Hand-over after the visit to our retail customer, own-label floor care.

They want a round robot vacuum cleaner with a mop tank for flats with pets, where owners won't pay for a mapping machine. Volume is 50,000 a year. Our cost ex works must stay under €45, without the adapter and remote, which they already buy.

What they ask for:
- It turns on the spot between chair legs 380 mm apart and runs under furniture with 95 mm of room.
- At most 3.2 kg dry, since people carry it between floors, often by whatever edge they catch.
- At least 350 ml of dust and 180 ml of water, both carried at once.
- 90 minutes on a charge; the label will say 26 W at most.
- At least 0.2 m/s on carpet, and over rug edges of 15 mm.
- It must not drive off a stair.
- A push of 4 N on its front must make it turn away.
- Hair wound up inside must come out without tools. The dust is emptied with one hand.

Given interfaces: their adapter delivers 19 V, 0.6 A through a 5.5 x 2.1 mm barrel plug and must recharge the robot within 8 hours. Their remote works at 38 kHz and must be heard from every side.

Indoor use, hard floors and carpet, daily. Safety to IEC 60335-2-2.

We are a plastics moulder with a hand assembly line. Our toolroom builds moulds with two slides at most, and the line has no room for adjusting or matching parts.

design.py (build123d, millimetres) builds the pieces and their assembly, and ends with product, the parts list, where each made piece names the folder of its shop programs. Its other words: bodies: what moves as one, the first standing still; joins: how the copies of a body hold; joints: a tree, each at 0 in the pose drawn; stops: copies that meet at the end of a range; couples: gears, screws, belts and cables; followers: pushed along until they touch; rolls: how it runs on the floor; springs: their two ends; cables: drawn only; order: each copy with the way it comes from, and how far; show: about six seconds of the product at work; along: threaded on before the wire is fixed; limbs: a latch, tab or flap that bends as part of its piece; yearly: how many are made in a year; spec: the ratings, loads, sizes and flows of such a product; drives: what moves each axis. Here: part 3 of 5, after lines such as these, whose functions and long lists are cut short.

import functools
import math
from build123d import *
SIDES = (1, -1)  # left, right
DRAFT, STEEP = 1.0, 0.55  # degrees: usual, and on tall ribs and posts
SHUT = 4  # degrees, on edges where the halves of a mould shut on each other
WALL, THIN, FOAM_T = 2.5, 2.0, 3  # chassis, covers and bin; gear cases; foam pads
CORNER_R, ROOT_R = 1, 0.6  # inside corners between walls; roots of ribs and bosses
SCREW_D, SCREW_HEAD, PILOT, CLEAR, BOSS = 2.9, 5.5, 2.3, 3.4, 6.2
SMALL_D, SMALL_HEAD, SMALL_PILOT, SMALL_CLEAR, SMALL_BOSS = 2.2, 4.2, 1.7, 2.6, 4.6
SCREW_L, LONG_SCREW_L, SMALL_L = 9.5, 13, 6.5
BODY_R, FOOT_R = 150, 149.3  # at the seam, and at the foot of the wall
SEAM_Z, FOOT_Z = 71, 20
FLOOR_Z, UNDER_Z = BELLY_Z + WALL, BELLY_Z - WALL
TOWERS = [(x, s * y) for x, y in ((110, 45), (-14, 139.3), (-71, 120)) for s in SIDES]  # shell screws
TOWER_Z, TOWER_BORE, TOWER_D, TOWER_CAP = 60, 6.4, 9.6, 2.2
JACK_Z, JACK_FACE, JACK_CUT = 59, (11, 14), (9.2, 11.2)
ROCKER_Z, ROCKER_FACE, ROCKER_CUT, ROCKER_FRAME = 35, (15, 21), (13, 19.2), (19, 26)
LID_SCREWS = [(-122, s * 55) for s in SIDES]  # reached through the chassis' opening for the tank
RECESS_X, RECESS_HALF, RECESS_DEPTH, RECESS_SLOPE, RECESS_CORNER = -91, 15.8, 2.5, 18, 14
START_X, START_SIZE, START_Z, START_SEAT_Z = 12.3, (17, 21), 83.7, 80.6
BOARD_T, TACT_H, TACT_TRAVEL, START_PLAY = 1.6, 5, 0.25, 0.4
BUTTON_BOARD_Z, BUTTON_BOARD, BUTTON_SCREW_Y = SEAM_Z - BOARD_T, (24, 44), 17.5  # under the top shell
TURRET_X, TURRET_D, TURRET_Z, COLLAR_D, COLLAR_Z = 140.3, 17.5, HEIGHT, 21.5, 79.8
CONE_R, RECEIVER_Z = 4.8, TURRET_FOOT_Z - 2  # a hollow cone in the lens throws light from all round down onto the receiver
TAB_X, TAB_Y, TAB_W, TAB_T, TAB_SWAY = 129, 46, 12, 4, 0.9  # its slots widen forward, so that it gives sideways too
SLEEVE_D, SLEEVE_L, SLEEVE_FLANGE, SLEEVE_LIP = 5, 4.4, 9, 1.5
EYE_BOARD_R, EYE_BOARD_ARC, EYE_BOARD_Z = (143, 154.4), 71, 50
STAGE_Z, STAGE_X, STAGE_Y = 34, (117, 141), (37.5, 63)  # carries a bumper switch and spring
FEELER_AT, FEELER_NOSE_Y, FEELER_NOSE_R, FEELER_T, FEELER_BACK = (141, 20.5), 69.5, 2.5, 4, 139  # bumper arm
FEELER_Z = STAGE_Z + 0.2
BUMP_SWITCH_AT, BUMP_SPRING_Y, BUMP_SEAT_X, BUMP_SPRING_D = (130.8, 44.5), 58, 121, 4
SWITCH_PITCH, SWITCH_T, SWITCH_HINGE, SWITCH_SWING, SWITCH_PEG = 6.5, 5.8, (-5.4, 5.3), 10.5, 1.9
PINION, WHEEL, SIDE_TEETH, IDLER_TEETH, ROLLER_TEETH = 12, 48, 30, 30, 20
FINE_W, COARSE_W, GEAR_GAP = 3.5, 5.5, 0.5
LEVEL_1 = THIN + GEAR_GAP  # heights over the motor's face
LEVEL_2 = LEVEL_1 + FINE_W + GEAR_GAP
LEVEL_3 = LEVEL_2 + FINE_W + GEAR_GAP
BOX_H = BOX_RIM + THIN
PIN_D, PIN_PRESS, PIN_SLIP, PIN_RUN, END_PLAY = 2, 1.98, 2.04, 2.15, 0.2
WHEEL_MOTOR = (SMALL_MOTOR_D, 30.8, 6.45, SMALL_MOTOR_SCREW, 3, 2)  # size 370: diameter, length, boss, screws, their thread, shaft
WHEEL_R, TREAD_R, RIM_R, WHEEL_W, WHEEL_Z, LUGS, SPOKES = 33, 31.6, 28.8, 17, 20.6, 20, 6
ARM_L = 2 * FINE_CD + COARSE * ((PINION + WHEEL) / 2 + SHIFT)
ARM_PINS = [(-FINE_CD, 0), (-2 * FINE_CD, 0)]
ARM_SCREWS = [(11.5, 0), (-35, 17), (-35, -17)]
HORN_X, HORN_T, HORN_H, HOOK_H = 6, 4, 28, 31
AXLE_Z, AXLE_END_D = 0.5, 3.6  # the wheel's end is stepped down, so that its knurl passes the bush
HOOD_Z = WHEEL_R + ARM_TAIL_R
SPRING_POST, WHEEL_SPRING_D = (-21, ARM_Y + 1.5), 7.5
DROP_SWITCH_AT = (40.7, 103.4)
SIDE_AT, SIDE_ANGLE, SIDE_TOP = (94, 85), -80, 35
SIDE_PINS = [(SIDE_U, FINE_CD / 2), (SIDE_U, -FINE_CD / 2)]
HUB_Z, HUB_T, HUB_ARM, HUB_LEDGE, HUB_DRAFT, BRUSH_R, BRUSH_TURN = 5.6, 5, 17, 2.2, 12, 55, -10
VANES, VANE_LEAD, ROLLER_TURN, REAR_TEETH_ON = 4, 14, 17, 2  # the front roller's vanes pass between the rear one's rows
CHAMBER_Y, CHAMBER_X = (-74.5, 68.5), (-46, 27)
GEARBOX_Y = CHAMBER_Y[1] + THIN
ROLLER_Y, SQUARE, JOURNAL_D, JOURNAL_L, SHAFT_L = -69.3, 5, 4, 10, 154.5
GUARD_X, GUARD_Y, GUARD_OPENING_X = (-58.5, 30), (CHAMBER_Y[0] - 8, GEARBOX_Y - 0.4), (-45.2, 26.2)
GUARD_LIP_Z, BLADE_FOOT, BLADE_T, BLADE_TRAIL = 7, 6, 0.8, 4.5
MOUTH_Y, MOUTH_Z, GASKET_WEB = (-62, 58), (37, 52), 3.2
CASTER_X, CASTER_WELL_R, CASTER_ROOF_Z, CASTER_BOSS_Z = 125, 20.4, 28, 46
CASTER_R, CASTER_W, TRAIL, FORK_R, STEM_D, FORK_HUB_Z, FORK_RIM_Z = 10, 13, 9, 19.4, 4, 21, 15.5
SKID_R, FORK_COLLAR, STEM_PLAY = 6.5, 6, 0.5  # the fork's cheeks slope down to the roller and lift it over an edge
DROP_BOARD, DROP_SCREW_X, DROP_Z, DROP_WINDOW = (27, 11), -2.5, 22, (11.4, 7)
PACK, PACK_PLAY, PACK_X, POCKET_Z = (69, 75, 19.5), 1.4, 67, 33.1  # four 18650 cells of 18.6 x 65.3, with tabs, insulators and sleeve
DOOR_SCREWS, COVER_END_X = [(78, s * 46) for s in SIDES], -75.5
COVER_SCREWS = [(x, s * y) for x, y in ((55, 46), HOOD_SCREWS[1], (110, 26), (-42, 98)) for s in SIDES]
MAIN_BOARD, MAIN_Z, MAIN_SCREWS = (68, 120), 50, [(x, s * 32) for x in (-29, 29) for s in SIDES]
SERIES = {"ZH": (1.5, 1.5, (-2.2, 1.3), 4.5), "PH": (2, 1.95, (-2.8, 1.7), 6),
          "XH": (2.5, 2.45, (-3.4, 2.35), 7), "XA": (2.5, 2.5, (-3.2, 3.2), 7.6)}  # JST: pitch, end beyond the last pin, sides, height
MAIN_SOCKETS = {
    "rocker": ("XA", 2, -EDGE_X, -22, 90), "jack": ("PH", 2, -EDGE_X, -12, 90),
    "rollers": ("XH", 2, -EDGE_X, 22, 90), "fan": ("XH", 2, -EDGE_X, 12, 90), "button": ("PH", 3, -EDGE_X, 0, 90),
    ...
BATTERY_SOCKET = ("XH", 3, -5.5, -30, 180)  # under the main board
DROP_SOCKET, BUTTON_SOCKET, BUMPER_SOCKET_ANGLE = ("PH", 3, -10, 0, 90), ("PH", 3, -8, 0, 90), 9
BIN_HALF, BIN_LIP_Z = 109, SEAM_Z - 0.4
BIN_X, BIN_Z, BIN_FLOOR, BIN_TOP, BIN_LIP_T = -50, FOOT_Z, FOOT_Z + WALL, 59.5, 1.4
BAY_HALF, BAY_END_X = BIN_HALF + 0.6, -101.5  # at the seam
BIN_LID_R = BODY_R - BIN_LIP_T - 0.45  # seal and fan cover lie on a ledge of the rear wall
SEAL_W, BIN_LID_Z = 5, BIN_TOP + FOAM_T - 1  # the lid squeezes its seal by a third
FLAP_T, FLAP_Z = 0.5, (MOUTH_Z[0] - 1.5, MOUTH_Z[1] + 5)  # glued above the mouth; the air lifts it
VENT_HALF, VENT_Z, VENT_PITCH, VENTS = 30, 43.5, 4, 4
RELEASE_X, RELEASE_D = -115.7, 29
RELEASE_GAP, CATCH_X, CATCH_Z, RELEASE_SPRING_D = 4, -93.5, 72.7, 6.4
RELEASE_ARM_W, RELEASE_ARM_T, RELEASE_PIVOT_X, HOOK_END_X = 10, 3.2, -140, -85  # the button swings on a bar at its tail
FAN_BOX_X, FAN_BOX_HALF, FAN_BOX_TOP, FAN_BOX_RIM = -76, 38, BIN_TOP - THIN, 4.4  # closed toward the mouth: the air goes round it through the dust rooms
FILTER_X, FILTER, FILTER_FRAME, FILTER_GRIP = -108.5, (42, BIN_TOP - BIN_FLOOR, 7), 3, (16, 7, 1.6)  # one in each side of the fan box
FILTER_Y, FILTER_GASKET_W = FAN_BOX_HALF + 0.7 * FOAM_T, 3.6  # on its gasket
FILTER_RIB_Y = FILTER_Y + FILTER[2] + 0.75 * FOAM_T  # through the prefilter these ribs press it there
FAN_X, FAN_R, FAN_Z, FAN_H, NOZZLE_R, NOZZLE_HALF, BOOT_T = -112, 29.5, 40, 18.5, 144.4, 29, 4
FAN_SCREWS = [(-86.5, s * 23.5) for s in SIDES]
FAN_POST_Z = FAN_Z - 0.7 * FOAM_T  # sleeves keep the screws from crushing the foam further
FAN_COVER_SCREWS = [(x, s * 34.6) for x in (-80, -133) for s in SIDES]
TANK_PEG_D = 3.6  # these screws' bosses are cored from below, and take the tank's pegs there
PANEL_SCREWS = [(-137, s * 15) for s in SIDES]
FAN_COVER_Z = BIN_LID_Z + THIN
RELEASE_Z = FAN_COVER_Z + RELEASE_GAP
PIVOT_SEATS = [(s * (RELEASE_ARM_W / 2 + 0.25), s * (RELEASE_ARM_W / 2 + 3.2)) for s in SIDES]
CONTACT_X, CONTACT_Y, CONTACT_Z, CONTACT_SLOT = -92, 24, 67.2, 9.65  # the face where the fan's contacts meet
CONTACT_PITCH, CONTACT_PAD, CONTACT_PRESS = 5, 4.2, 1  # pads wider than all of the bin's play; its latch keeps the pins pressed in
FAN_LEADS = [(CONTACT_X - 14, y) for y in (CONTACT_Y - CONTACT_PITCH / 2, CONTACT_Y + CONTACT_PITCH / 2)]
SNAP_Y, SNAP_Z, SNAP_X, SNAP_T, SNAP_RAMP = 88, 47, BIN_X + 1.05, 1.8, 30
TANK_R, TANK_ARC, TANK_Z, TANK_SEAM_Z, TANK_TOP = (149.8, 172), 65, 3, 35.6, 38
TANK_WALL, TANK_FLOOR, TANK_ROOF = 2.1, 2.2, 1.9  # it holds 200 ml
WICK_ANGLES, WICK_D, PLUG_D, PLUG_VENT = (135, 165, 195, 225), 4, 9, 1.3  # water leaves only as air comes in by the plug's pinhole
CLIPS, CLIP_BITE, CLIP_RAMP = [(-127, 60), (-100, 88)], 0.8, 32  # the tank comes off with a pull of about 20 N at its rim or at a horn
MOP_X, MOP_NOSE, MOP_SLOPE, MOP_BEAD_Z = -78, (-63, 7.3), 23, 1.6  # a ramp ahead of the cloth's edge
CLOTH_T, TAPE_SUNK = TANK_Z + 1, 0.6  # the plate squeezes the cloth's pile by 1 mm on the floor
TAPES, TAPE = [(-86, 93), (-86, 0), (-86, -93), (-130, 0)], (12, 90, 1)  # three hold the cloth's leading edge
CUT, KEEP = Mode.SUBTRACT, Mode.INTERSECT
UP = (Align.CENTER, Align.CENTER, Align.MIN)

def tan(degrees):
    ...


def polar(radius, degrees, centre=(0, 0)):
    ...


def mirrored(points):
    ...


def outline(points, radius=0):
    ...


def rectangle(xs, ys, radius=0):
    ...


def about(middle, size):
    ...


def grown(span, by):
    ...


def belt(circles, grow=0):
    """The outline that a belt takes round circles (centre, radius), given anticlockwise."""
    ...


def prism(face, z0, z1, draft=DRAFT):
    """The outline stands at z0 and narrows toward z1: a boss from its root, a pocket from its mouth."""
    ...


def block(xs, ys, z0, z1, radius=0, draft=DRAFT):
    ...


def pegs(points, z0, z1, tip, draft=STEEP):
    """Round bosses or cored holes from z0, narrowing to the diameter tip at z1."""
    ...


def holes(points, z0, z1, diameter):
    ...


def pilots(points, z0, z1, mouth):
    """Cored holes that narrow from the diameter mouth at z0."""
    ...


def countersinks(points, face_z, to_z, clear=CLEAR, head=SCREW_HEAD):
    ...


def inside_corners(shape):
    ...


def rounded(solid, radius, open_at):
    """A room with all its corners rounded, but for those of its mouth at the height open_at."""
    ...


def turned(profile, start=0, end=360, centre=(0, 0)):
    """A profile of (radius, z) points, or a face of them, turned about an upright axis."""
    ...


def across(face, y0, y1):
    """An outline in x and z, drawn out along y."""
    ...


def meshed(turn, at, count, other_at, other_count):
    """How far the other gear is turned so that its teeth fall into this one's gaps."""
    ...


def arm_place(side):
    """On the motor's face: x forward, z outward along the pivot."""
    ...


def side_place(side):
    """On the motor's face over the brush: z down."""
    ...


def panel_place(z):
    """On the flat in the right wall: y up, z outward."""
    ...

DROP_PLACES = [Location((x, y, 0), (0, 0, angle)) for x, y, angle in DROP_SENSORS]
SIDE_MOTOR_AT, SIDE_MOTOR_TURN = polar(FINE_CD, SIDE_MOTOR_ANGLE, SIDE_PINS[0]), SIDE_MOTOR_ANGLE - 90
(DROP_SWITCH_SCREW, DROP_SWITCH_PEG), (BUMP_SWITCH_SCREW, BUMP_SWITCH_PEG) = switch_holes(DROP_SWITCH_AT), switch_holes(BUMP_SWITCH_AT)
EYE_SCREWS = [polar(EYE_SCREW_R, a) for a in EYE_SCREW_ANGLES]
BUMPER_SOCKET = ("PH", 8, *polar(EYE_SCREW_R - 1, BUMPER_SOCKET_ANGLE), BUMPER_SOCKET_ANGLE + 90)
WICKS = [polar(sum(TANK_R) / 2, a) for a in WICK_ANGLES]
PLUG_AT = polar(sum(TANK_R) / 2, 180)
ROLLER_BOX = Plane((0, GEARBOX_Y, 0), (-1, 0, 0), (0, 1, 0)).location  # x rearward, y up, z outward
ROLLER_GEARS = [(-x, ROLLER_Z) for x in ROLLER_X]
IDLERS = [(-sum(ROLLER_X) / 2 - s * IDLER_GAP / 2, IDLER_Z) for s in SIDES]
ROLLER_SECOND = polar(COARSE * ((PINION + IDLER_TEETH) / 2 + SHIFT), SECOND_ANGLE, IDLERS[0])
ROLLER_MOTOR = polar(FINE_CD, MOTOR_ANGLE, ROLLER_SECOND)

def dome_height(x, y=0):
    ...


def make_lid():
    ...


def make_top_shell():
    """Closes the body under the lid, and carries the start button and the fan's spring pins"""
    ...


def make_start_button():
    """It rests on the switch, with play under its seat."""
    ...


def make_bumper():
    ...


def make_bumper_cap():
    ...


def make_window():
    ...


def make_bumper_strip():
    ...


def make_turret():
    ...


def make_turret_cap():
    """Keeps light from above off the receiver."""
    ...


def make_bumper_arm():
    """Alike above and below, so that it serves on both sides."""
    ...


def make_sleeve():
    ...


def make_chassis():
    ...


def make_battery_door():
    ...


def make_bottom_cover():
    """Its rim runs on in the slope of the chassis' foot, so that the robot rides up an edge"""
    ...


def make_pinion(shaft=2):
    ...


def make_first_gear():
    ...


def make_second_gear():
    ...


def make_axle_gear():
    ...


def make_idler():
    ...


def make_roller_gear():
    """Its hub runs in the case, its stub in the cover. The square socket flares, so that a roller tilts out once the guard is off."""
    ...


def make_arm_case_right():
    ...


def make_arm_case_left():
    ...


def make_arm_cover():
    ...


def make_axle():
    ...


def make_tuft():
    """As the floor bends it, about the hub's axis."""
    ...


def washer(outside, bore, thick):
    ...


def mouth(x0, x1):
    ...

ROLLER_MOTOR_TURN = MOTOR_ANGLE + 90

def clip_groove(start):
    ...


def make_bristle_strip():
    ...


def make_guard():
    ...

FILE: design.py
def make_blade():
    """It trails behind the rollers and wipes the floor; x forward, y up, z along it."""
    x, foot = GUARD_OPENING_X[0], UNDER_Z - 1.2
    with BuildPart() as blade:
        with BuildSketch():
            add(outline([(x, UNDER_Z), (x - BLADE_FOOT, UNDER_Z), (x - BLADE_FOOT, foot), (x - 1.5 * BLADE_T, foot), (x - BLADE_TRAIL - BLADE_T, 0), (x - BLADE_TRAIL, 0), (x, foot)]))
        extrude(amount=CHAMBER_Y[1] - CHAMBER_Y[0])
    return blade.part


def make_mouth_gasket():
    with BuildPart() as gasket:
        with BuildSketch():
            add(rectangle(grown(MOUTH_Y, GASKET_WEB), grown(MOUTH_Z, GASKET_WEB), 4))
            add(rectangle(MOUTH_Y, MOUTH_Z, 2), mode=CUT)
        extrude(amount=FOAM_T)
    return gasket.part


# ---------------------------------------------------------------- caster


def make_caster_fork():
    top, cheek = CASTER_ROOF_Z - 1.5, CASTER_W / 2 + 0.35
    skid = across(belt([((-TRAIL, CASTER_R), SKID_R), ((FORK_R - 2, FORK_RIM_Z + 0.5), 0.5), ((FORK_R - 1, top), 0.5), ((-FORK_R - 1, top), 0.5)]), -12, 12)
    with BuildPart() as fork:
        add(pegs([(0, 0)], FORK_RIM_Z, top, 2 * FORK_R - 0.4))
        add(pegs([(0, 0)], FORK_RIM_Z, top - THIN, 2 * FORK_R - 3.6), mode=CUT)
        for s in SIDES:
            add(block((-20, 20), (s * cheek, s * (cheek + 2.5)), top - 1, 2, draft=STEEP) & skid & pegs([(0, 0)], top, 0, 2 * FORK_R - 2)[0])
        add(pegs([(0, 0)], top - 1, FORK_HUB_Z, 8.6) + holes([(0, 0)], top, CASTER_ROOF_Z, FORK_COLLAR))
        add(holes([(0, 0)], FORK_HUB_Z, CASTER_ROOF_Z, STEM_D - 0.08), mode=CUT)
        with Locations(Plane((-TRAIL, 0, CASTER_R), z_dir=(0, 1, 0))):
            Cylinder(PIN_PRESS / 2, 2 * cheek + 6, mode=CUT)
    return fork.part


def make_caster_roller():
    half = CASTER_W / 2
    with BuildPart() as roller:
        with BuildSketch(Plane.XZ):
            with BuildLine():
                ThreePointArc((CASTER_R - 2, -half + 0.3), (CASTER_R, 0), (CASTER_R - 2, half - 0.3))
                Polyline((CASTER_R - 2, half - 0.3), (6.6, half - 0.3), (6.4, 1), (3.1, 1), (3, half), (PIN_RUN / 2, half),
                         (PIN_RUN / 2, -half), (3, -half), (3.1, -1), (6.4, -1), (6.6, -half + 0.3), (CASTER_R - 2, -half + 0.3))
            make_face()
        revolve(axis=Axis.Z)
    return roller.part


STEM_GROOVE, STEM_L, STEM_HEAD = CASTER_BOSS_Z + STEM_PLAY - FORK_HUB_Z, 28, (7, 1.4)


def make_caster_stem():
    """The knurl that holds it in the fork is drawn plain"""
    r = STEM_D / 2
    with BuildPart() as stem:
        add(turned([(0, -STEM_HEAD[1]), (STEM_HEAD[0] / 2, -STEM_HEAD[1]), (STEM_HEAD[0] / 2, 0), (r, 0), (r, STEM_L - 0.4), (r - 0.4, STEM_L), (0, STEM_L)]))
        add(clip_groove(STEM_GROOVE), mode=CUT)
    return stem.part


# ---------------------------------------------------------------- bin


def bin_round(inset=0, top=BIN_LIP_Z):
    lean = (BODY_R - FOOT_R) / (SEAM_Z - FOOT_Z)
    return turned([(0, BIN_Z + inset), (FOOT_R - inset, BIN_Z + inset), (FOOT_R - inset + lean * (top - BIN_Z), top), (0, top)])


def bin_body(inset=0, top=BIN_LIP_Z):
    """The bin as one solid, or the room that lies inset inside it."""
    wide = BIN_HALF - inset + (top - BIN_LIP_Z) * tan(STEEP)
    body = block((-170, BIN_X - inset if inset else 0), (-wide, wide), top, BIN_Z + inset, draft=STEEP) & bin_round(inset, top)
    return body if inset else body & block((-170, BIN_X), (-120, 120), BIN_Z, top, draft=0)


def vents():
    slots = [rectangle(ys, about(VENT_Z + k * VENT_PITCH, 2), 0.9) for k in range(VENTS) for ys in ((-VENT_HALF, -0.8), (0.8, VENT_HALF))]
    return [Plane(((-BODY_R - 1), 0, 0), (0, 1, 0), (1, 0, 0)) * prism(slot, 0, 7.5, 1.5) for slot in slots]


def fan_box_plan(grow=0):
    return rectangle((-170, FAN_BOX_X + grow), about(0, 2 * (FAN_BOX_HALF + grow)), max(3 + grow, 1))


def filter_window(side, grow=0):
    """In the fan box's wall, open above."""
    return block(about(FILTER_X, FILTER[0] - 2 * FILTER_FRAME + 0.5 + 2 * grow), (side * (FAN_BOX_HALF - 5), side * (FAN_BOX_HALF + 1)), FAN_BOX_TOP, BIN_FLOOR + FILTER_FRAME, draft=STEEP)


def lip_ends():
    """The rear wall's lip ends on leaning faces, which take the parting line"""
    return block((BAY_END_X - 0.5, 200), (-200, 200), BIN_LIP_Z + 1, BIN_TOP, draft=SHUT)

def make_bin():
    floor, inside = BIN_FLOOR, bin_body(WALL / 2, BIN_TOP)
    with BuildPart() as dust_bin:
        add(bin_body())
        add(rounded(bin_body(WALL, BIN_LIP_Z + 1), CORNER_R, BIN_LIP_Z + 1), mode=CUT)
        # fan box, filter slots, posts and the shafts for the tank's clips
        box = prism(fan_box_plan(0.2), BIN_Z, FAN_BOX_TOP, STEEP) - prism(fan_box_plan(-THIN), FAN_BOX_TOP, BIN_Z, STEEP)
        add([wall & inside for wall in (box, *pegs(FAN_COVER_SCREWS, BIN_Z, FAN_BOX_TOP, BOSS - 0.4))])
        fillet(inside_corners(dust_bin.part).filter_by_position(Axis.Z, BIN_Z, FAN_BOX_TOP - 1), 0.8)
        walls = pegs(FAN_SCREWS, BIN_Z, FAN_POST_Z, BOSS)
        walls += [block(about(x, long), about(y, wide), BIN_Z, FAN_POST_Z, draft=STEEP) for x, y in FAN_SCREWS for long, wide in ((11, 1.9), (1.9, 11))]  # under the foam
        for s in SIDES:
            for end, way in zip(about(FILTER_X, FILTER[0] + 2 * ROOT_R), (-1, 1)):
                corners = [(end, FAN_BOX_HALF - 1), (end + 2 * way, FAN_BOX_HALF - 1), (end + 2 * way, FILTER_RIB_Y + 1.8), (end - 4.4 * way, FILTER_RIB_Y + 1.8), (end - 4.4 * way, FILTER_RIB_Y - 0.2), (end, FILTER_RIB_Y - 0.2)]
                walls.append(prism(outline([(x, s * y) for x, y in corners]), BIN_Z, FAN_BOX_TOP, STEEP))
            for (x, y), rear in zip(CLIPS, (30, 5.4)):  # the rear wall closes the inner clip's shaft
                shaft = block((x - rear - 1.5, x + 6.9), about(s * y, 10), BIN_Z, BIN_TOP, 2, STEEP)
                walls.append(shaft - block((x - rear, x + 5.4), about(s * y, 7), BIN_TOP, BIN_Z, 1.2, STEEP))
        add([wall & inside for wall in walls])
        fillet(inside_corners(dust_bin.part).filter_by_position(Axis.Z, BIN_Z, FAN_BOX_TOP - 1), ROOT_R)
        add(bin_round(BIN_LIP_T, BIN_LIP_Z + 1) & block((-170, 0), (-120, 120), BIN_TOP, 80, draft=0), mode=CUT)  # only the rear wall rises to the seam
        add([lip_ends(), *(filter_window(s) for s in SIDES)], mode=CUT)
        add(prism(fan_box_plan(0.2), BIN_TOP, FAN_BOX_TOP, 0) & bin_round(BIN_LIP_T), mode=CUT)  # the ledge steps down under the fan cover's rim
        add((bin_round(WALL / 2) - bin_round(WALL, BIN_LIP_Z + 1)) & prism(crown_plan(-1.9), FAN_BOX_TOP, BIN_LID_Z, 0))  # and rises into its crown, behind the boot
        for s in SIDES:
            for x, y in CLIPS:
                edge = y + 1.1
                add(block(about(x, 8.6), (s * (y - 2.4), s * edge), BIN_Z, floor, draft=0), mode=CUT)
                ramp = outline([(s * (edge + out), floor - down) for out, down in ((CLIP_BITE, 0), (CLIP_BITE - 1, 0), (CLIP_BITE - 1, tan(CLIP_RAMP)))])
                add(Solid.extrude(Plane.YZ.offset(x - 4.3) * ramp, (8.6, 0, 0)), mode=CUT)
            nib = outline([(BIN_X + x, SNAP_Z + z) for x, z in ((-0.5, -0.6 * tan(SNAP_RAMP)), (0.9, 0.8 * tan(SNAP_RAMP)), (0.9, 1.2), (-0.5, 3.8))])  # for the lid's hook, ramped both ways
            add(across(nib, *about(s * SNAP_Y, 6)))
        add(pilots(FAN_COVER_SCREWS, FAN_BOX_TOP, FAN_BOX_TOP - 10, PILOT) + pilots(FAN_COVER_SCREWS, BIN_Z, FAN_BOX_TOP - 12, TANK_PEG_D) + pilots(FAN_SCREWS, FAN_POST_Z, floor + 2, PILOT), mode=CUT)
        add([mouth(BIN_X - 4, BIN_X + 1), *vents()], mode=CUT)
    return dust_bin.part


def crown_plan(grow=0):
    """The raised middle of the fan cover; it steps in round the screws."""
    with BuildSketch() as plan:
        add(fan_box_plan(grow - FAN_BOX_RIM))
        with Locations(*FAN_COVER_SCREWS):
            Circle(SCREW_HEAD / 2 + 0.7 - grow, mode=CUT)
    return plan.face()


def make_fan_cover():
    """Its rim lies level with the bin's walls, under the lid's seal"""
    with BuildPart() as cover:
        add([prism(fan_box_plan(-0.16), FAN_BOX_TOP, BIN_TOP, 0), prism(crown_plan(), BIN_TOP, FAN_COVER_Z)])
        add(prism(crown_plan(-1.7), FAN_BOX_TOP, BIN_LID_Z), mode=CUT)
        add(pegs([(0, 0)], FAN_BOX_TOP, FAN_COVER_Z, 2 * (BIN_LID_R - (FAN_COVER_Z - FAN_BOX_TOP) * tan(SHUT)), SHUT), mode=KEEP)
        add([filter_window(s, -0.1) & block((-170, 0), (s * (FAN_BOX_HALF - 2.2), s * (FAN_BOX_HALF - 0.16)), FAN_BOX_TOP, FAN_BOX_TOP - 1.5, draft=0) for s in SIDES])  # close the filters' seats above
        add(pegs([(RELEASE_X, 0)], FAN_COVER_Z, FAN_COVER_Z + 1.8, RELEASE_SPRING_D + 3))
        add(pegs([(RELEASE_X, 0)], FAN_COVER_Z + 1.8, FAN_COVER_Z, RELEASE_SPRING_D + 0.4), mode=CUT)
        for ys in PIVOT_SEATS:
            add(block(about(RELEASE_PIVOT_X, RELEASE_ARM_T + 3.8), ys, FAN_COVER_Z, RELEASE_Z + RELEASE_ARM_T, draft=STEEP))
        add(block(about(RELEASE_PIVOT_X, RELEASE_ARM_T + 0.3), about(0, 20), RELEASE_Z + RELEASE_ARM_T, RELEASE_Z - 0.1, draft=STEEP), mode=CUT)
        add(block(about(CONTACT_X - 2.5, 2.1), about(CONTACT_Y, CONTACT_SLOT + 6), FAN_COVER_Z, CONTACT_Z + 2.7, draft=STEEP))
        add(block(about(CONTACT_X - 2.5, 4), about(CONTACT_Y, CONTACT_SLOT), CONTACT_Z - 2.5, CONTACT_Z + 4, draft=0), mode=CUT)
        add(holes(FAN_LEADS, BIN_LID_Z, FAN_COVER_Z, 1.5) + holes(PANEL_SCREWS, BIN_LID_Z, FAN_COVER_Z, SMALL_CLEAR), mode=CUT)
        add(countersinks(FAN_COVER_SCREWS, BIN_TOP, FAN_BOX_TOP), mode=CUT)
    return cover.part


def snap_windows():
    """Over the barbs; their three free sides lean."""
    hooks = block((-200, SNAP_X + 0.35), (-200, 200), FAN_COVER_Z, SNAP_Z - 0.05, draft=STEEP)
    return [block((BIN_X - 0.85, SNAP_X + 5), about(s * SNAP_Y, 7.9), FAN_COVER_Z, SNAP_Z - 0.05, draft=SHUT - 1) & hooks for s in SIDES]


def bin_lid_plan(inset=0):
    with BuildSketch() as plan:
        Circle(BIN_LID_R - inset)
        add(rectangle((-170, BIN_X - inset), about(0, 2 * (BIN_HALF - 0.3 - inset))), mode=KEEP)
        add(fan_box_plan(0.3 - FAN_BOX_RIM + 0.8 * inset), mode=CUT)
    return plan.face()


def make_bin_lid():
    """Its horns go under the release panel's ears; then two hooks snap on at the front, each under a tab for the thumb"""
    top, hook, rib = FAN_COVER_Z, SNAP_X, BIN_X - SEAL_W - 0.5
    with BuildPart() as lid:
        extrude(Pos(0, 0, BIN_LID_Z) * bin_lid_plan(), THIN, (0, 0, 1))
        add(block((rib - 1.5, rib), about(0, 2 * (BIN_HALF - SEAL_W - 1)), BIN_LID_Z, BIN_LID_Z - 6))  # keeps the front stiff over the seal
        for s in SIDES:
            add(block(about(FILTER_X, FILTER[0] - 10), about(s * (FILTER_Y + FILTER[2] / 2), 1.5), BIN_LID_Z, BIN_TOP + 0.2))  # holds a filter down
            add(block((BIN_X - 1, hook + SNAP_T + 6), about(s * SNAP_Y, 13), BIN_LID_Z, top, 1, 0))
            add(block((hook, hook + SNAP_T), about(s * SNAP_Y, 13), BIN_LID_Z, SNAP_Z - 3.5, draft=STEEP))
            add(across(outline([(hook + 0.5, SNAP_Z - 0.05), (BIN_X + 0.1, SNAP_Z - 0.05), (BIN_X + 0.1, SNAP_Z - 0.6), (hook + 0.5, SNAP_Z - 3.4)]), *about(s * SNAP_Y, 6)))
        add(snap_windows(), mode=CUT)
    return lid.part


def make_lid_seal():
    """It runs all round the dust room, and shuts the clips' shafts"""
    with BuildPart() as seal:
        with BuildSketch():
            add(bin_lid_plan())
            add(bin_lid_plan(SEAL_W), mode=CUT)
            add([rectangle((-170, x + 7.5), about(y, 11)) & bin_lid_plan() for x, y in mirrored(CLIPS)])
        extrude(amount=FOAM_T)
    return seal.part


def make_flap():
    with BuildPart() as flap:
        with BuildSketch():
            add(rectangle(grown(MOUTH_Y, 2), (FLAP_Z[0] - MOUTH_Z[1], FLAP_Z[1] - MOUTH_Z[1]), 2))
        extrude(amount=FLAP_T)
    return flap.part


def make_filter_gasket():
    """It stands on the round at the foot of the fan box"""
    spans = about(0, FILTER[0]), (CORNER_R - FILTER[1] / 2, FILTER[1] / 2)
    with BuildPart() as gasket:
        with BuildSketch():
            add(rectangle(*spans, 1))
            add(rectangle(*(grown(span, -FILTER_GASKET_W) for span in spans), 1.5), mode=CUT)
        extrude(amount=FOAM_T)
    return gasket.part


def make_prefilter():
    with BuildPart() as pad:
        with BuildSketch():
            RectangleRounded(FILTER[0] + 2 * ROOT_R, FILTER[1] - FILTER_GRIP[2], 1)
        extrude(amount=FOAM_T)
    return pad.part


def nozzle_round(grow=0):
    """All that lies inside the curve of the blower's nozzle, whose crown is at z = 0."""
    return Solid.make_cylinder(NOZZLE_R + grow, 4 * FAN_H, Plane((0, -2 * FAN_H, -NOZZLE_R), z_dir=(0, 1, 0)))


def make_outlet_boot():
    """Squeezed by 30% between the blower's nozzle and the bin's wall; z runs rearward"""
    with BuildPart() as boot:
        add(block(about(0, 2 * VENT_HALF + 3), about(0, FAN_H + 4.5), -BOOT_T, BOOT_T + 1, 3))
        add(block(about(0, 2 * NOZZLE_HALF - 5), about(0, FAN_H - 5), BOOT_T + 1, -BOOT_T, 2), mode=CUT)
        add(nozzle_round(BOOT_T) - nozzle_round(), mode=KEEP)
    return boot.part


def make_fan_mount():
    return washer(11.4, SLEEVE_D + 0.2, FOAM_T)


def make_pack_pad():
    with BuildPart() as pad:
        with BuildSketch():
            RectangleRounded(50, 30, 3)
        extrude(amount=FOAM_T)
    return pad.part


# ---------------------------------------------------------------- tank and cloth


def crescent(inset=0):
    inner, outer = TANK_R[0] + inset, TANK_R[1] - inset
    ends = [(180 - TANK_ARC + math.degrees(inset / r), r) for r in (inner, outer)]
    with BuildSketch() as plan:
        with BuildLine():
            arcs = [ThreePointArc(polar(r, a), (-r, 0), polar(r, -a)) for a, r in ends]
            for end in (0, 1):
                Line(arcs[0] @ end, arcs[1] @ end)
        make_face()
    return plan.face()


def crescent_body(z0, z1, inset=0, draft=STEEP):
    """The crescent stands at z0 and narrows toward z1."""
    inner, outer, lean = TANK_R[0] + inset, TANK_R[1] - inset, abs(z1 - z0) * tan(draft)
    apex = (-inset / math.sin(math.radians(TANK_ARC)), 0)
    wedge = outline([apex, *(polar(450, 180 + s * TANK_ARC, apex) for s in SIDES)])
    return turned([(inner, z0), (outer, z0), (outer - lean, z1), (inner + lean, z1)]) & prism(wedge, z0, z1, draft)


def mop_plan(front, inset=0):
    with BuildSketch() as plan:
        Circle(TANK_R[0] + 1 + inset)
        add(rectangle((-200, front), (-200, 200)), mode=KEEP)
        add(crescent(inset))
    return plan.face()


def under_ramp(lift=0):
    """All that lies under the slope of the tank's nose."""
    (x, z), run = MOP_NOSE, 30
    return across(outline([(x + run, z + lift + run * tan(MOP_SLOPE)), (x - run, z + lift - run * tan(MOP_SLOPE)), (x + run, z + lift - run * tan(MOP_SLOPE))]), -200, 200)


def tape_seats():
    return [block(about(x, TAPE[0] + 0.6), about(y, TAPE[1] + 0.6), TANK_Z, TANK_Z + TAPE_SUNK, draft=0) for x, y in TAPES]


def clip_windows():
    """Under the barbs; their three free sides lean."""
    top = BIN_FLOOR + 0.05
    return [block(about(x, 7.4), (s * (y - 3), s * (y + 3.4)), TANK_Z, top, draft=SHUT - 1) & block(about(x, 12), (s * (y + 0.7), s * (y + 8)), TANK_Z, top, draft=STEEP)
            for x, y in CLIPS for s in SIDES]


def post_cores():
    return pegs(FAN_COVER_SCREWS, TANK_Z, BIN_Z - 5, 2.4, DRAFT)


def plug_recess(z0, z1, grow=0):
    """Round the filler plug's flange, with room for a finger nail."""
    half = PLUG_D / 2 + 2.3 + grow
    return block(about(PLUG_AT[0], 2 * half), (-half, half + 6), z0, z1, half - 0.5, 0)


def make_tank():
    floor = TANK_Z + TANK_FLOOR
    with BuildPart() as tank:
        add(crescent_body(TANK_Z, TANK_SEAM_Z))
        add(prism(mop_plan(MOP_X, 0.2), TANK_Z, floor + 0.3, 0))
        x, z = MOP_NOSE
        nose = outline([(x, z - 3), (x, z + 1.2), (x - 2, z + 1.2), (MOP_X + 4, floor + 0.3), (MOP_X, floor + 0.3), (MOP_X, MOP_BEAD_Z), (MOP_X + 3, MOP_BEAD_Z)])
        add(across(nose, -200, 200) & (holes([(0, 0)], 0, FOOT_Z, 2 * TANK_R[0] + 0.8)[0] + prism(crescent(0.2), 0, FOOT_Z, 0)))
        add(under_ramp(), mode=CUT)
        fillet(inside_corners(tank.part).filter_by(GeomType.CIRCLE).sort_by(SortBy.LENGTH)[-1], CORNER_R)
        standing = pegs(FAN_COVER_SCREWS, floor, BIN_Z, TANK_PEG_D + 2)
        for y in (0, *(s * y for y in (FAN_COVER_SCREWS[0][1], 80) for s in SIDES)):  # ribs that bear on the bin
            standing.append(block((-160, FAN_COVER_SCREWS[0][0]), about(y, 1.5), floor, BIN_Z, draft=STEEP) & holes([(0, 0)], floor, BIN_Z, 2 * TANK_R[0] + 2)[0])
        catch = BIN_FLOOR + 0.05
        add(standing + [block(about(x, 8), (s * (y - 1.3), s * (y + 1.1)), floor, catch + 3, draft=STEEP) for x, y in CLIPS for s in SIDES])
        fillet(inside_corners(tank.part).filter_by_position(Axis.Z, floor, BIN_Z - 1).filter_by_position(Axis.X, -200, MOP_X + 2), ROOT_R)
        add(pegs(FAN_COVER_SCREWS, BIN_Z, BIN_Z + 3.5, TANK_PEG_D - 0.45, 2))  # the pegs take a knock off the clips
        for s in SIDES:
            for x, y in CLIPS:
                edge = y + 1.1
                barb = outline([(s * (edge - 0.6), catch), (s * (edge + CLIP_BITE), catch), (s * (edge + CLIP_BITE), catch + 0.5), (s * (edge - 0.6), catch + 2.9)])
                add(Solid.extrude(Plane.YZ.offset(x - 2.5) * barb, (5, 0, 0)))
        water = rounded(crescent_body(TANK_SEAM_Z, floor, TANK_WALL - 0.3) - under_ramp(TANK_FLOOR), CORNER_R, TANK_SEAM_Z)
        add(water.cut(plug_recess(floor, floor + 2.2, 1.2), *pegs(WICKS, floor, floor + 3, WICK_D + 3)), mode=CUT)
        add([plug_recess(TANK_Z, TANK_Z + 2.4), *holes([PLUG_AT], TANK_Z, floor + 3, PLUG_D), *holes(WICKS, TANK_Z, floor + 3, WICK_D - 0.5), *tape_seats()], mode=CUT)
        add(clip_windows() + post_cores(), mode=CUT)
    return tank.part


def make_tank_lid():
    lean = (TANK_SEAM_Z - TANK_Z) * tan(STEEP)
    with BuildPart() as lid:
        add(crescent_body(TANK_SEAM_Z, TANK_TOP, lean, DRAFT))
        chamfer(lid.faces().sort_by(Axis.Z)[-1].edges(), 0.4)
        add(crescent_body(TANK_SEAM_Z, TANK_SEAM_Z - 0.7, TANK_WALL - 0.15) - crescent_body(TANK_SEAM_Z - 0.7, TANK_SEAM_Z, TANK_WALL + 0.9))  # locating rib
        add(crescent_body(TANK_SEAM_Z, TANK_TOP - TANK_ROOF, TANK_WALL + 0.9), mode=CUT)  # hollow inside the rib
    return lid.part


def make_plug():
    with BuildPart() as plug:
        add(turned([(PLUG_VENT / 2, 0), (PLUG_D / 2 + 2, 0), (PLUG_D / 2 + 2, 2), (PLUG_D / 2 + 0.3, 2), (PLUG_D / 2 + 0.3, 5), (PLUG_D / 2 - 0.5, 6.2), (2.4, 6.2), (2.3, 2), (PLUG_VENT / 2, 2)]))
    return plug.part


def make_cloth():
    with BuildPart() as cloth:
        extrude((mop_plan(0, 1.5) & rectangle((-200, MOP_X - 0.5), (-200, 200))).face(), CLOTH_T, (0, 0, 1))
    return cloth.part


# ---------------------------------------------------------------- bare boards


def board(face, screws, clear):
    with BuildPart() as plate:
        extrude(face, BOARD_T, (0, 0, 1))
        add(holes(screws, 0, BOARD_T, clear), mode=CUT)
    return plate.part


def make_main_board():
    return board(rectangle(about(0, MAIN_BOARD[0]), about(0, MAIN_BOARD[1]), 3), MAIN_SCREWS, 3.2)


def make_button_board():
    return board(rectangle(about(0, BUTTON_BOARD[0]), about(0, BUTTON_BOARD[1]), 2), mirrored([(0, BUTTON_SCREW_Y)]), 2.7)


def make_drop_board():
    return board(rectangle(about(0, DROP_BOARD[0]), about(0, DROP_BOARD[1]), 3), [(DROP_SCREW_X, 0)], 2.7)


def make_bumper_board():
    with BuildSketch() as plan:
        with BuildLine():
            arcs = [CenterArc((0, 0), r, -EYE_BOARD_ARC, 2 * EYE_BOARD_ARC) for r in EYE_BOARD_R]
            for end in (0, 1):
                Line(arcs[0] @ end, arcs[1] @ end)
        make_face()
    return board(plan.face(), EYE_SCREWS, 2.7)


# ---------------------------------------------------------------- springs

WHEEL_SPRING = (0.8, WHEEL_SPRING_D, ARM_L + HORN_X - SPRING_POST[0] - SMALL_BOSS / 2)  # wire, outside, fitted length between horn and post; the hooks that reach round these are left off
BUMPER_SPRING = (0.35, BUMP_SPRING_D, FEELER_BACK - BUMP_SEAT_X)
RELEASE_SPRING = (0.55, RELEASE_SPRING_D, dome_height(RELEASE_X) - RECESS_DEPTH - 2.3 - FAN_COVER_Z)


def coil(wire, outside, length):
    return washer(outside, outside - 2 * wire, length)


def make_wheel_spring():
    return coil(*WHEEL_SPRING)


def make_bumper_spring():
    return coil(*BUMPER_SPRING)


def make_release_spring():
    return coil(*RELEASE_SPRING)



DOWN = (Align.CENTER, Align.CENTER, Align.MAX)
SUNK = 0.2  # a countersunk head lies so far under the face


def cross_screw(profile, top, head):
    with BuildPart() as screw:
        add(turned(profile))
        with Locations((0, 0, top)), PolarLocations(0, 2, 0, 180):
            Box(head / 2, head / 9, head / 5, align=DOWN, mode=CUT)
    return screw.part


def make_pan_screw(d, length, head, high, tapping=True):
    tip, point = (0.1 * d, 0.8 * d) if tapping else (0.38 * d, 0.12 * d)
    return cross_screw([(0, -length), (tip, -length), (d / 2, point - length), (d / 2, 0), (head / 2, 0), (head / 2, high / 2), (head / 3, high), (0, high)], high, head)


def make_sunk_screw(d, length, head):
    """ISO 7050; z = 0 is the face of the work."""
    end = -SUNK - length
    return cross_screw([(0, end), (0.1 * d, end), (d / 2, end + 0.8 * d), (d / 2, (d - head) / 2 - SUNK), (head / 2, -SUNK), (0, -SUNK)], -SUNK, head)


def make_pin(length):
    with BuildPart() as pin:
        Cylinder(PIN_D / 2, length, align=UP)
        chamfer(pin.edges().filter_by(GeomType.CIRCLE), 0.2)
    return pin.part


def make_e_clip():
    with BuildPart() as clip:
        add(washer(7, 3.2, 0.6))
        add(prism(outline([(0, -1.35), (1.5, -1.35), (3.6, -1.7), (3.6, 1.7), (1.5, 1.35), (0, 1.35)]), 0, 0.6, 0), mode=CUT)
    return clip.part


ENCODER_L, MOTOR_THREAD_L, MOTOR_TAB_L, MOTOR_TAB_AT = 7, 4, 5, 0.33  # the tabs stand at this share of the diameter


def make_motor(diameter, length, boss, screw, thread, shaft, encoder=False):
    with BuildPart() as motor:
        Cylinder(diameter / 2, length - 3, align=DOWN)
        fillet(motor.faces().sort_by(Axis.Z)[-1].edges(), 0.9)
        Cylinder(diameter / 2 - 0.5, length, align=DOWN)  # end cap
        Cylinder(boss / 2, THIN, align=UP)
        Cylinder(shaft / 2 + 0.02, 6, mode=CUT)
        add(holes([(s * screw, 0) for s in SIDES], 0, -MOTOR_THREAD_L, thread), mode=CUT)
        with Locations((0, 0, -length)):
            Cylinder(boss / 2, MOTOR_TAB_L / 2, align=DOWN)  # rear bearing
            with Locations(*[(s * MOTOR_TAB_AT * diameter, 0) for s in SIDES]):
                Box(0.4, diameter / 10, MOTOR_TAB_L, align=DOWN)
            if encoder:  # ring magnet, and the board with two Hall sensors
                Cylinder(6.5, ENCODER_L - 1.5, align=DOWN)
        if encoder:
            add(holes([(0, 0)], -length - MOTOR_TAB_L, -length - ENCODER_L, diameter - 1))
    return motor.part


def make_motor_shaft(diameter, length):
    with BuildPart() as shaft:
        add(holes([(0, 0)], -2.9, length, diameter))
        chamfer(shaft.edges().group_by(Axis.Z)[-1], 0.2)
    return shaft.part


FAN_EAR_T = FAN_POST_Z + SLEEVE_L - FAN_Z


def make_blower_housing():
    """On the impeller's axis; the inlet is underneath, and the nozzle points to -x and is curved like the bin's wall."""
    nozzle, skin = -NOZZLE_R - FAN_X, 1.4
    ears = [(x - FAN_X, y) for x, y in FAN_SCREWS]
    with BuildPart() as housing:
        Cylinder(FAN_R, FAN_H, align=UP)
        add(block((nozzle - 1, 0), (-NOZZLE_HALF, NOZZLE_HALF), 0, FAN_H, draft=0) & holes([(-FAN_X, 0)], 0, FAN_H, 2 * NOZZLE_R)[0])
        add(holes(ears, 0, FAN_EAR_T, 11))
        add(holes([(0, 0)], skin, FAN_H - skin, 2 * (FAN_R - skin)) + holes([(0, 0)], 0, skin, 27) + holes(ears, 0, FAN_EAR_T, SLEEVE_D + 0.2), mode=CUT)
        add(block((nozzle, 0), about(0, 2 * (NOZZLE_HALF - THIN)), 2.3, FAN_H - 2.3, draft=0), mode=CUT)
        add(holes([(0, 0)], FAN_H - skin, 9, 17) + holes([(0, 0)], 9, 7, 3))  # stator and shaft
    return housing.part


def make_impeller():
    with BuildPart() as impeller:
        add(turned([(1.55, 7.2), (1.55, 8.5), (9, 8.5), (9, 15.5), (24.5, 15.5), (24.5, 14.5), (10.5, 14.5), (10.5, 7.2)]))
        with PolarLocations(0, 9):
            add(prism(outline([(13, 0), (13.4, 0.9), (19, 6.9), (21, 12.4), (21.5, 11.3), (19.7, 6.3)]), 14.5, 2.6, 0))
    return impeller.part


def make_filter():
    """y up, z toward the dust; a finger lifts it by the lug on its frame."""
    (wide, high, thick), pleats = FILTER, 9
    pitch = (wide - 5) / pleats
    fold = [(pitch * (k - pleats) / 2, 0.8 + (thick - 2.4) * (k % 2)) for k in range(2 * pleats + 1)]
    with BuildPart() as element:
        Box(wide, high, thick, align=UP)
        Box(wide - 2 * FILTER_FRAME, high - 2 * FILTER_FRAME, thick, align=UP, mode=CUT)
        add(across(outline(fold + [(x, z + 0.8) for x, z in fold[::-1]]), *about(0, high - 5)))
        add(block(about(0, FILTER_GRIP[0]), (high / 2 - FILTER_GRIP[2], high / 2), thick, thick + FILTER_GRIP[1], draft=0))
    return element.part


def make_pack():
    """Four 18650 cells side by side in a sleeve, with the protection board in their valley."""
    with BuildPart() as pack:
        Box(*PACK, align=UP)
        fillet(pack.edges().filter_by(Axis.X), 7)
    return pack.part


def make_switch_case():
    with BuildPart() as case:
        add(block(about(0, 12.8), (-1.5, 5), 0, SWITCH_T, draft=0))
        chamfer(case.edges().filter_by(Axis.Z), 0.4)
        add(holes([(x, 0) for x in about(0, SWITCH_PITCH)], 0, SWITCH_T, 2), mode=CUT)
        with Locations((-1.5, 3.6, SWITCH_T / 2)):
            Box(2.5, 2.8, 1.7, mode=CUT)  # the plunger's guide
        with Locations((*SWITCH_HINGE, SWITCH_T / 2)):
            Cylinder(0.65, 3.4, mode=CUT)
        with Locations((0, -3.25, SWITCH_T / 2)), GridLocations(5.08, 0, 3, 1):
            Box(0.5, 3.5, 1.2)  # terminals
    return case.part


def make_switch_lever():
    with BuildPart() as lever:
        with Locations(Location((*SWITCH_HINGE, SWITCH_T / 2), (0, 0, 12.5))):
            Cylinder(0.6, 3.2)
            with Locations((5.4, 0)):
                Box(10.8, 0.3, 3.2)
        with Locations(Plane((-1.5, 4, SWITCH_T / 2), z_dir=(0, 1, 0))):
            Cylinder(0.8, 2.1, align=UP)  # plunger
    return lever.part


def make_tact_body():
    with BuildPart() as body:
        Box(6, 6, 3.5, align=UP)
        with GridLocations(0, 4.5, 1, 2):
            Box(9, 0.7, 0.3, align=UP)  # terminals
        add(holes([(0, 0)], 2.2, 3.5, 3.7), mode=CUT)
    return body.part


def make_tact_plunger():
    with BuildPart() as plunger:
        add(holes([(0, 0)], 2.7, TACT_H, 3.5))
        chamfer(plunger.faces().sort_by(Axis.Z)[-1].edges(), 0.15)
    return plunger.part


def snap_in(face, cut, rim, depth, tabs, tab):
    """A panel part with its rim on z = 0, a wedge at each end of x, and two tabs behind."""
    end = cut[1] / 2 - 0.2
    with BuildPart() as housing:
        add(block(about(0, face[1]), about(0, face[0]), 0, rim, 1, 0))
        chamfer(housing.faces().sort_by(Axis.Z)[-1].edges(), 0.4)
        Box(cut[1] - 0.3, cut[0] - 0.3, depth, align=DOWN)
        with PolarLocations(0, 2):
            add(across(outline([(end, -0.8), (end + 0.75, -2.9), (end, -0.65 * depth)]), *about(0, 0.44 * cut[0])))
        with Locations(*[(x, 0, -depth) for x in tabs]):
            Box(*tab, align=DOWN)
    return housing.part


ROCKER_TABS, ROCKER_DEPTH, ROCKER_TILT, JACK_TABS, JACK_DEPTH = (0, 7), 20, 10, (-3, 3), 15


def make_rocker_housing():
    with BuildPart() as housing:
        add(snap_in(ROCKER_FACE, ROCKER_CUT, 2, 12.5, ROCKER_TABS, (0.8, 4.8, ROCKER_DEPTH - 12.5)))
        add(block(about(0, ROCKER_CUT[1] - 2.3), about(0, ROCKER_CUT[0] - 1.7), -4.6, 2, draft=0), mode=CUT)
        with Locations(Plane((0, 0, 1), z_dir=(0, 1, 0))):
            Cylinder(0.65, ROCKER_CUT[0] - 0.8, mode=CUT)
    return housing.part


def make_rocker():
    """About its pivot, level."""
    r = ROCKER_CUT[1] / 2 - 1.3
    with BuildPart() as rocker:
        with BuildSketch(Plane.XZ):
            Circle(r)
            add(outline([(0, 1.3), (r, 1.3 + r * tan(ROCKER_TILT)), (r, -2), (-r, -2), (-r, 1.3 + r * tan(ROCKER_TILT))]), mode=KEEP)
        extrude(amount=ROCKER_CUT[0] / 2 - 1, both=True)
        Cylinder(0.6, ROCKER_CUT[0] - 0.9, rotation=(90, 0, 0))
    return rocker.part


def make_jack():
    with BuildPart() as jack:
        add(snap_in(JACK_FACE, JACK_CUT, 1.2, 11, JACK_TABS, (0.4, 2.5, JACK_DEPTH - 11)))
        add(turned([(1, -8.5), (3.15, -8.5), (3.15, 1.2), (0, 1.2), (0, -0.5), (0.7, -0.5), (1, -0.8)]), mode=CUT)  # for a 5.5 x 2.1 barrel plug
    return jack.part


CONTACT_TAIL, CONTACT_POLES = 5, about(0, CONTACT_PITCH)


def contact_block():
    """It slides into a slotted bracket at x = 0; its two tails point to -x."""
    with BuildPart() as contact:
        Box(4.8, CONTACT_SLOT + 2.85, 5)
        with GridLocations(0, CONTACT_SLOT + 1.85, 1, 2):
            Box(2.4, 2, 5, mode=CUT)
        with Locations(*[Plane((-CONTACT_TAIL, y, 0), z_dir=(1, 0, 0)) for y in CONTACT_POLES]):
            Cylinder(0.75, CONTACT_TAIL, align=UP)
    return contact.part


def make_contact_pads():
    with BuildPart() as pads:
        add(contact_block())
        with Locations(*[(2.3, y, 0) for y in CONTACT_POLES]):
            Box(0.4, CONTACT_PAD, CONTACT_PAD)
    return pads.part


def make_contact_housing():
    with BuildPart() as housing:
        add(contact_block())
        with Locations(*[Plane((-1.5, y, 0), z_dir=(1, 0, 0)) for y in CONTACT_POLES]):
            Cylinder(0.8, 4, align=UP, mode=CUT)
    return housing.part


def make_contact_plunger():
    """Its tip is at z = 0."""
    with BuildPart() as plunger:
        Cylinder(0.75, 4.5, align=DOWN)
        fillet(plunger.faces().sort_by(Axis.Z)[-1].edges(), 0.5)
    return plunger.part


def make_receiver():
    """It lies on its back, with its lens standing on z = 0 and its legs to the rear."""
    with BuildPart() as receiver:
        with Locations((-0.5, 0)):
            Box(7, 6, 4, align=DOWN)
        Cylinder(2, 4, rotation=(0, 90, 0))  # lens
        with Locations((-5, 0, -3)), GridLocations(0, 2.54, 1, 3):
            Box(3, 0.5, 0.4)
    return receiver.part


PLUG_LIP = 2  # a plug stands so far out of its socket


def make_socket(series, ways):
    """The pins lie along x; a slot in one side keys the plug."""
    pitch, end, sides, high = SERIES[series]
    span = about(0, pitch * (ways - 1) + 2 * end)
    with BuildPart() as socket:
        add(block(span, sides, 0, high, draft=0))
        add(block(grown(span, -0.5), grown(sides, -0.5), 1.5, high, draft=0), mode=CUT)
        add(block(about(0, 1.6), (0, sides[1]), 1.5, high, draft=0), mode=CUT)
    return socket.part


def make_lead_plug(series, ways):
    pitch, end, sides, high = SERIES[series]
    span = about(0, pitch * (ways - 1) + 2 * end)
    with BuildPart() as plug:
        add(block(grown(span, -0.49), grown(sides, -0.49), 1.5, high, draft=0))
        add(block(about(0, 1.4), (0, sides[1]), 2, high, draft=0))
        add(block(span, sides, high, high + PLUG_LIP, draft=0))
    return plug.part


def make_wick():
    with BuildPart() as wick:
        Cylinder(WICK_D / 2, 9, align=UP)
    return wick.part


def make_tape():
    with BuildPart() as tape:
        Box(*TAPE, align=DOWN)
    return tape.part


# ---------------------------------------------------------------- places

OVER = Rot(180, 0, 0)
GEAR_OVER = Pos(0, 0, COARSE_W) * OVER
HANDS = {1: "left", -1: "right"}


def train(turn, gears):
    """Gears that mesh in a row, from the output on: centre, level, teeth toward the output, teeth toward the motor."""
    places = [Location((*gears[0][0], gears[0][1]), (0, 0, turn))]
    for (at, _, _, count), (centre, level, other_count, _) in zip(gears, gears[1:]):
        turn = meshed(turn, at, count, centre, other_count)
        places.append(Location((*centre, level), (0, 0, turn)))
    return places


def reduction(output, pins, motor):
    return [output, (pins[1], LEVEL_2, PINION, WHEEL), (pins[0], LEVEL_1, PINION, WHEEL), (motor, LEVEL_1, PINION, 0)]


ARM_TRAIN = {s: [arm_place(s) * p for p in train(0, reduction(((-ARM_L, 0), LEVEL_3, 0, WHEEL), ARM_PINS, (0, 0)))] for s in SIDES}
SIDE_TRAIN = {s: [side_place(s) * p for p in train(s * (SIDE_ANGLE - BRUSH_TURN), reduction(((0, 0), LEVEL_3, 0, SIDE_TEETH), SIDE_PINS, SIDE_MOTOR_AT))] for s in SIDES}
FRONT_GEARS = [(ROLLER_GEARS[0], LEVEL_2, 0, ROLLER_TEETH), (IDLERS[0], LEVEL_2, IDLER_TEETH, IDLER_TEETH)]
FRONT_TRAIN = [ROLLER_BOX * p for p in train(ROLLER_TURN, FRONT_GEARS + [(ROLLER_SECOND, LEVEL_1, PINION, WHEEL), (ROLLER_MOTOR, LEVEL_1, PINION, 0)])]
REAR_TRAIN = [ROLLER_BOX * p for p in train(ROLLER_TURN, FRONT_GEARS + [(IDLERS[1], LEVEL_2, IDLER_TEETH, IDLER_TEETH), (ROLLER_GEARS[1], LEVEL_2, ROLLER_TEETH, 0)])]
REAR_TRAIN[3] *= Rot(0, 0, REAR_TEETH_ON * 360 / ROLLER_TEETH)
ROLLERS = [p * Pos(0, 0, ROLLER_Y - GEARBOX_Y - LEVEL_2) for p in (FRONT_TRAIN[0], REAR_TRAIN[3])]
WHEELS = [arm_place(s) * Pos(-ARM_L, 0) for s in SIDES]
HUBS = [Location((SIDE_AT[0], s * SIDE_AT[1], HUB_Z), (0, 0, s * BRUSH_TURN)) for s in SIDES]
WHEEL_MOTORS = [arm_place(s) * Rot(0, 0, 90) for s in SIDES]
BRUSH_MOTORS = [side_place(s) * Location((*SIDE_MOTOR_AT, 0), (0, 0, SIDE_MOTOR_TURN)) for s in SIDES]
ROLLERS_MOTOR_PLACE = ROLLER_BOX * Location((*ROLLER_MOTOR, 0), (0, 0, ROLLER_MOTOR_TURN))
ROCKER_PLACE, JACK_PLACE = (panel_place(z) * Rot(0, 0, 90) for z in (ROCKER_Z, JACK_Z))
FAN_PLACE = Pos(FAN_X, 0, FAN_Z)
FAN_CONTACT, LID_CONTACT = Pos(CONTACT_X - 2.5, CONTACT_Y, CONTACT_Z), Location((CONTACT_X + 4, CONTACT_Y, CONTACT_Z), (0, 0, 180))

RECEIVER_PLACE = Pos(TURRET_X, 0, RECEIVER_Z)
MAIN_TOP, BUTTON_TOP = Pos(PACK_X, 0, MAIN_Z + BOARD_T), Pos(START_X, 0, BUTTON_BOARD_Z + BOARD_T)
SLEEVE_H = SLEEVE_LIP + SLEEVE_L
SPRING_Z, FEELER_MID = WHEEL_R + HOOK_H, FEELER_Z + FEELER_T / 2


def facing(x, y, z, way=1):
    """z forward, or rearward; y up."""
    return Plane((x, y, z), (0, way, 0), (way, 0, 0)).location


def switch_place(at, z, side, tip):
    """Lying on z with its lever ahead and the lever's tip outboard (1) or inboard (-1)."""
    way = side * tip
    return Plane((at[0], side * at[1], z + SWITCH_T * (way > 0)), (0, way, 0), (0, 0, -way)).location


FILTERS = [Plane((FILTER_X, s * FILTER_Y, BIN_FLOOR + FILTER[1] / 2), (-s, 0, 0), (0, s, 0)).location for s in SIDES]
FLAP_PLACE = facing(BIN_X - WALL - (BIN_LIP_Z + 1 - MOUTH_Z[1]) * tan(STEEP), 0, MOUTH_Z[1]) * Rot(STEEP, 0, 0) * Pos(0, 0, -FLAP_T)  # on the drafted wall
SWITCHES = [switch_place(DROP_SWITCH_AT, HOOD_Z + THIN, s, -1) for s in SIDES] + [switch_place(BUMP_SWITCH_AT, STAGE_Z, s, 1) for s in SIDES]
SWITCH_NAMES = [f"{hand} {job} switch" for job in ("drop", "bump") for hand in HANDS.values()]
CLIFFS = [f"{hand} {where} cliff" for where in ("front", "side") for hand in HANDS.values()]

# Every socket: its series and ways, its place, its board
SOCKETS = {name: (row[:2], MAIN_TOP * Location(row[2:4], row[4]), "Main board-1") for name, row in MAIN_SOCKETS.items()}
SOCKETS |= {f"{name} board": (DROP_SOCKET[:2], place * Pos(0, 0, DROP_Z + BOARD_T) * Location(DROP_SOCKET[2:4], DROP_SOCKET[4]), f"Cliff board-{k}") for k, (name, place) in enumerate(zip(CLIFFS, DROP_PLACES), 1)}
SOCKETS["battery"] = (BATTERY_SOCKET[:2], Pos(PACK_X, 0, MAIN_Z) * Location(BATTERY_SOCKET[2:4], BATTERY_SOCKET[4]) * OVER, "Main board-1")
SOCKETS["button board"] = (BUTTON_SOCKET[:2], Pos(START_X, 0, BUTTON_BOARD_Z) * Location(BUTTON_SOCKET[2:4], BUTTON_SOCKET[4]) * OVER, "Button board-1")
SOCKETS["bumper board"] = (BUMPER_SOCKET[:2], Pos(0, 0, EYE_BOARD_Z + BOARD_T) * Location(BUMPER_SOCKET[2:4], BUMPER_SOCKET[4]), "Bumper board-1")


def sockets(*kind):
    return [place for sort, place, _ in SOCKETS.values() if sort == kind]


def standing(points, z, turn=Location()):
    return [Pos(x, y, z) * turn for x, y in points]


def motor_screws(places, screw):
    return [place * Pos(s * screw, 0, THIN) for place in places for s in SIDES]


SLEEVES = standing(mirrored([(TAB_X, TAB_Y)]), FOOT_Z - 0.2 - SLEEVE_LIP)  # in the bumper's tabs, its arms and the blower's ears
SLEEVES += standing(mirrored([FEELER_AT]), STAGE_Z + SLEEVE_H, OVER) + standing(FAN_SCREWS, FAN_POST_Z + SLEEVE_H, OVER)
SWITCH_SCREWS = standing(mirrored([DROP_SWITCH_SCREW]), HOOD_Z + THIN + SWITCH_T) + standing(mirrored([BUMP_SWITCH_SCREW]), STAGE_Z + SWITCH_T)

if __name__ == "__main__":
    screw, long_screw = (make_pan_screw(SCREW_D, length, SCREW_HEAD, 2.41) for length in (SCREW_L, LONG_SCREW_L))
    small_screw, panel_screw = (make_pan_screw(SMALL_D, length, SMALL_HEAD, 1.83) for length in (SMALL_L, SCREW_L))
    sunk_screw, small_sunk_screw = make_sunk_screw(SCREW_D, SCREW_L, SCREW_HEAD), make_sunk_screw(SMALL_D, SMALL_L, SMALL_HEAD)
    m2_screw, m25_screw, m3_screw = make_pan_screw(2, 4, 4, 1.6, False), make_pan_screw(2.5, 5, 5, 2.1, False), make_pan_screw(3, 4, 5.6, 2.4, False)
    first_gear, second_gear, pinion, idler, roller_gear = make_first_gear(), make_second_gear(), make_pinion(), make_idler(), make_roller_gear()
    sleeve, tuft, strip = make_sleeve(), make_tuft(), make_bristle_strip()
    trains = [*ARM_TRAIN.values(), *SIDE_TRAIN.values()]
    assembly = Compound(children=[
        # body
        Location() * make_chassis(),  # Chassis-1
        Location() * make_lid(),  # Lid-1
        Location() * make_bottom_cover(),  # Bottom cover-1
        Location() * make_battery_door(),  # Battery door-1
        Location() * make_guard(),  # Roller guard-1
        Location((0, CHAMBER_Y[1], 0), (90, 0, 0)) * make_blade(),  # Floor blade-1
        Location() * make_top_shell(),  # Top shell-1
        *[place * small_screw for place in standing(LID_SCREWS, SEAM_Z, OVER)],  # Lid screw
        *[place * long_screw for place in standing(TOWERS, TOWER_Z - TOWER_CAP, OVER)],  # Shell screw
        *[place * sunk_screw for place in standing(COVER_SCREWS + DOOR_SCREWS, UNDER_Z, OVER)],  # Cover screw
        Pos(START_X, 0) * make_start_button(),  # Start button-1
        # bumper
        Location() * make_bumper(),  # Bumper-1
        Location() * make_bumper_cap(),  # Bumper cap-1
        Location() * make_window(),  # Sensor window-1
        Location() * make_bumper_strip(),  # Bumper strip-1
        Pos(TURRET_X, 0) * make_turret(),  # Turret-1
        Pos(TURRET_X, 0) * make_turret_cap(),  # Turret cap-1
        *[Pos(0, 0, FEELER_MID) * turn * make_bumper_arm() for turn in (Location(), OVER)],  # Bumper arm
        *[facing(BUMP_SEAT_X, s * BUMP_SPRING_Y, FEELER_MID) * make_bumper_spring() for s in SIDES],  # Bumper spring
        *[place * sleeve for place in SLEEVES],  # Sleeve
        *[place * OVER * long_screw for place in SLEEVES],  # Sleeve screw
        # wheel modules
        arm_place(1) * make_arm_case_left(),  # Left wheel case-1
        arm_place(-1) * make_arm_case_right(),  # Right wheel case-1
        *[arm_place(s) * make_arm_cover() for s in SIDES],  # Wheel case cover
        *[arm_place(s) * place * small_sunk_screw for s in SIDES for place in standing(ARM_SCREWS, BOX_H)],  # Wheel case screw
        *[place * make_motor(*WHEEL_MOTOR, encoder=True) for place in WHEEL_MOTORS],  # Wheel motor
        *[place * make_motor_shaft(2, 7) for place in WHEEL_MOTORS],  # Wheel motor shaft
        *[ARM_TRAIN[s][0] * GEAR_OVER * make_axle_gear() for s in SIDES],  # Axle gear
        *[place * Pos(0, 0, AXLE_Z) * make_axle() for place in WHEELS],  # Axle
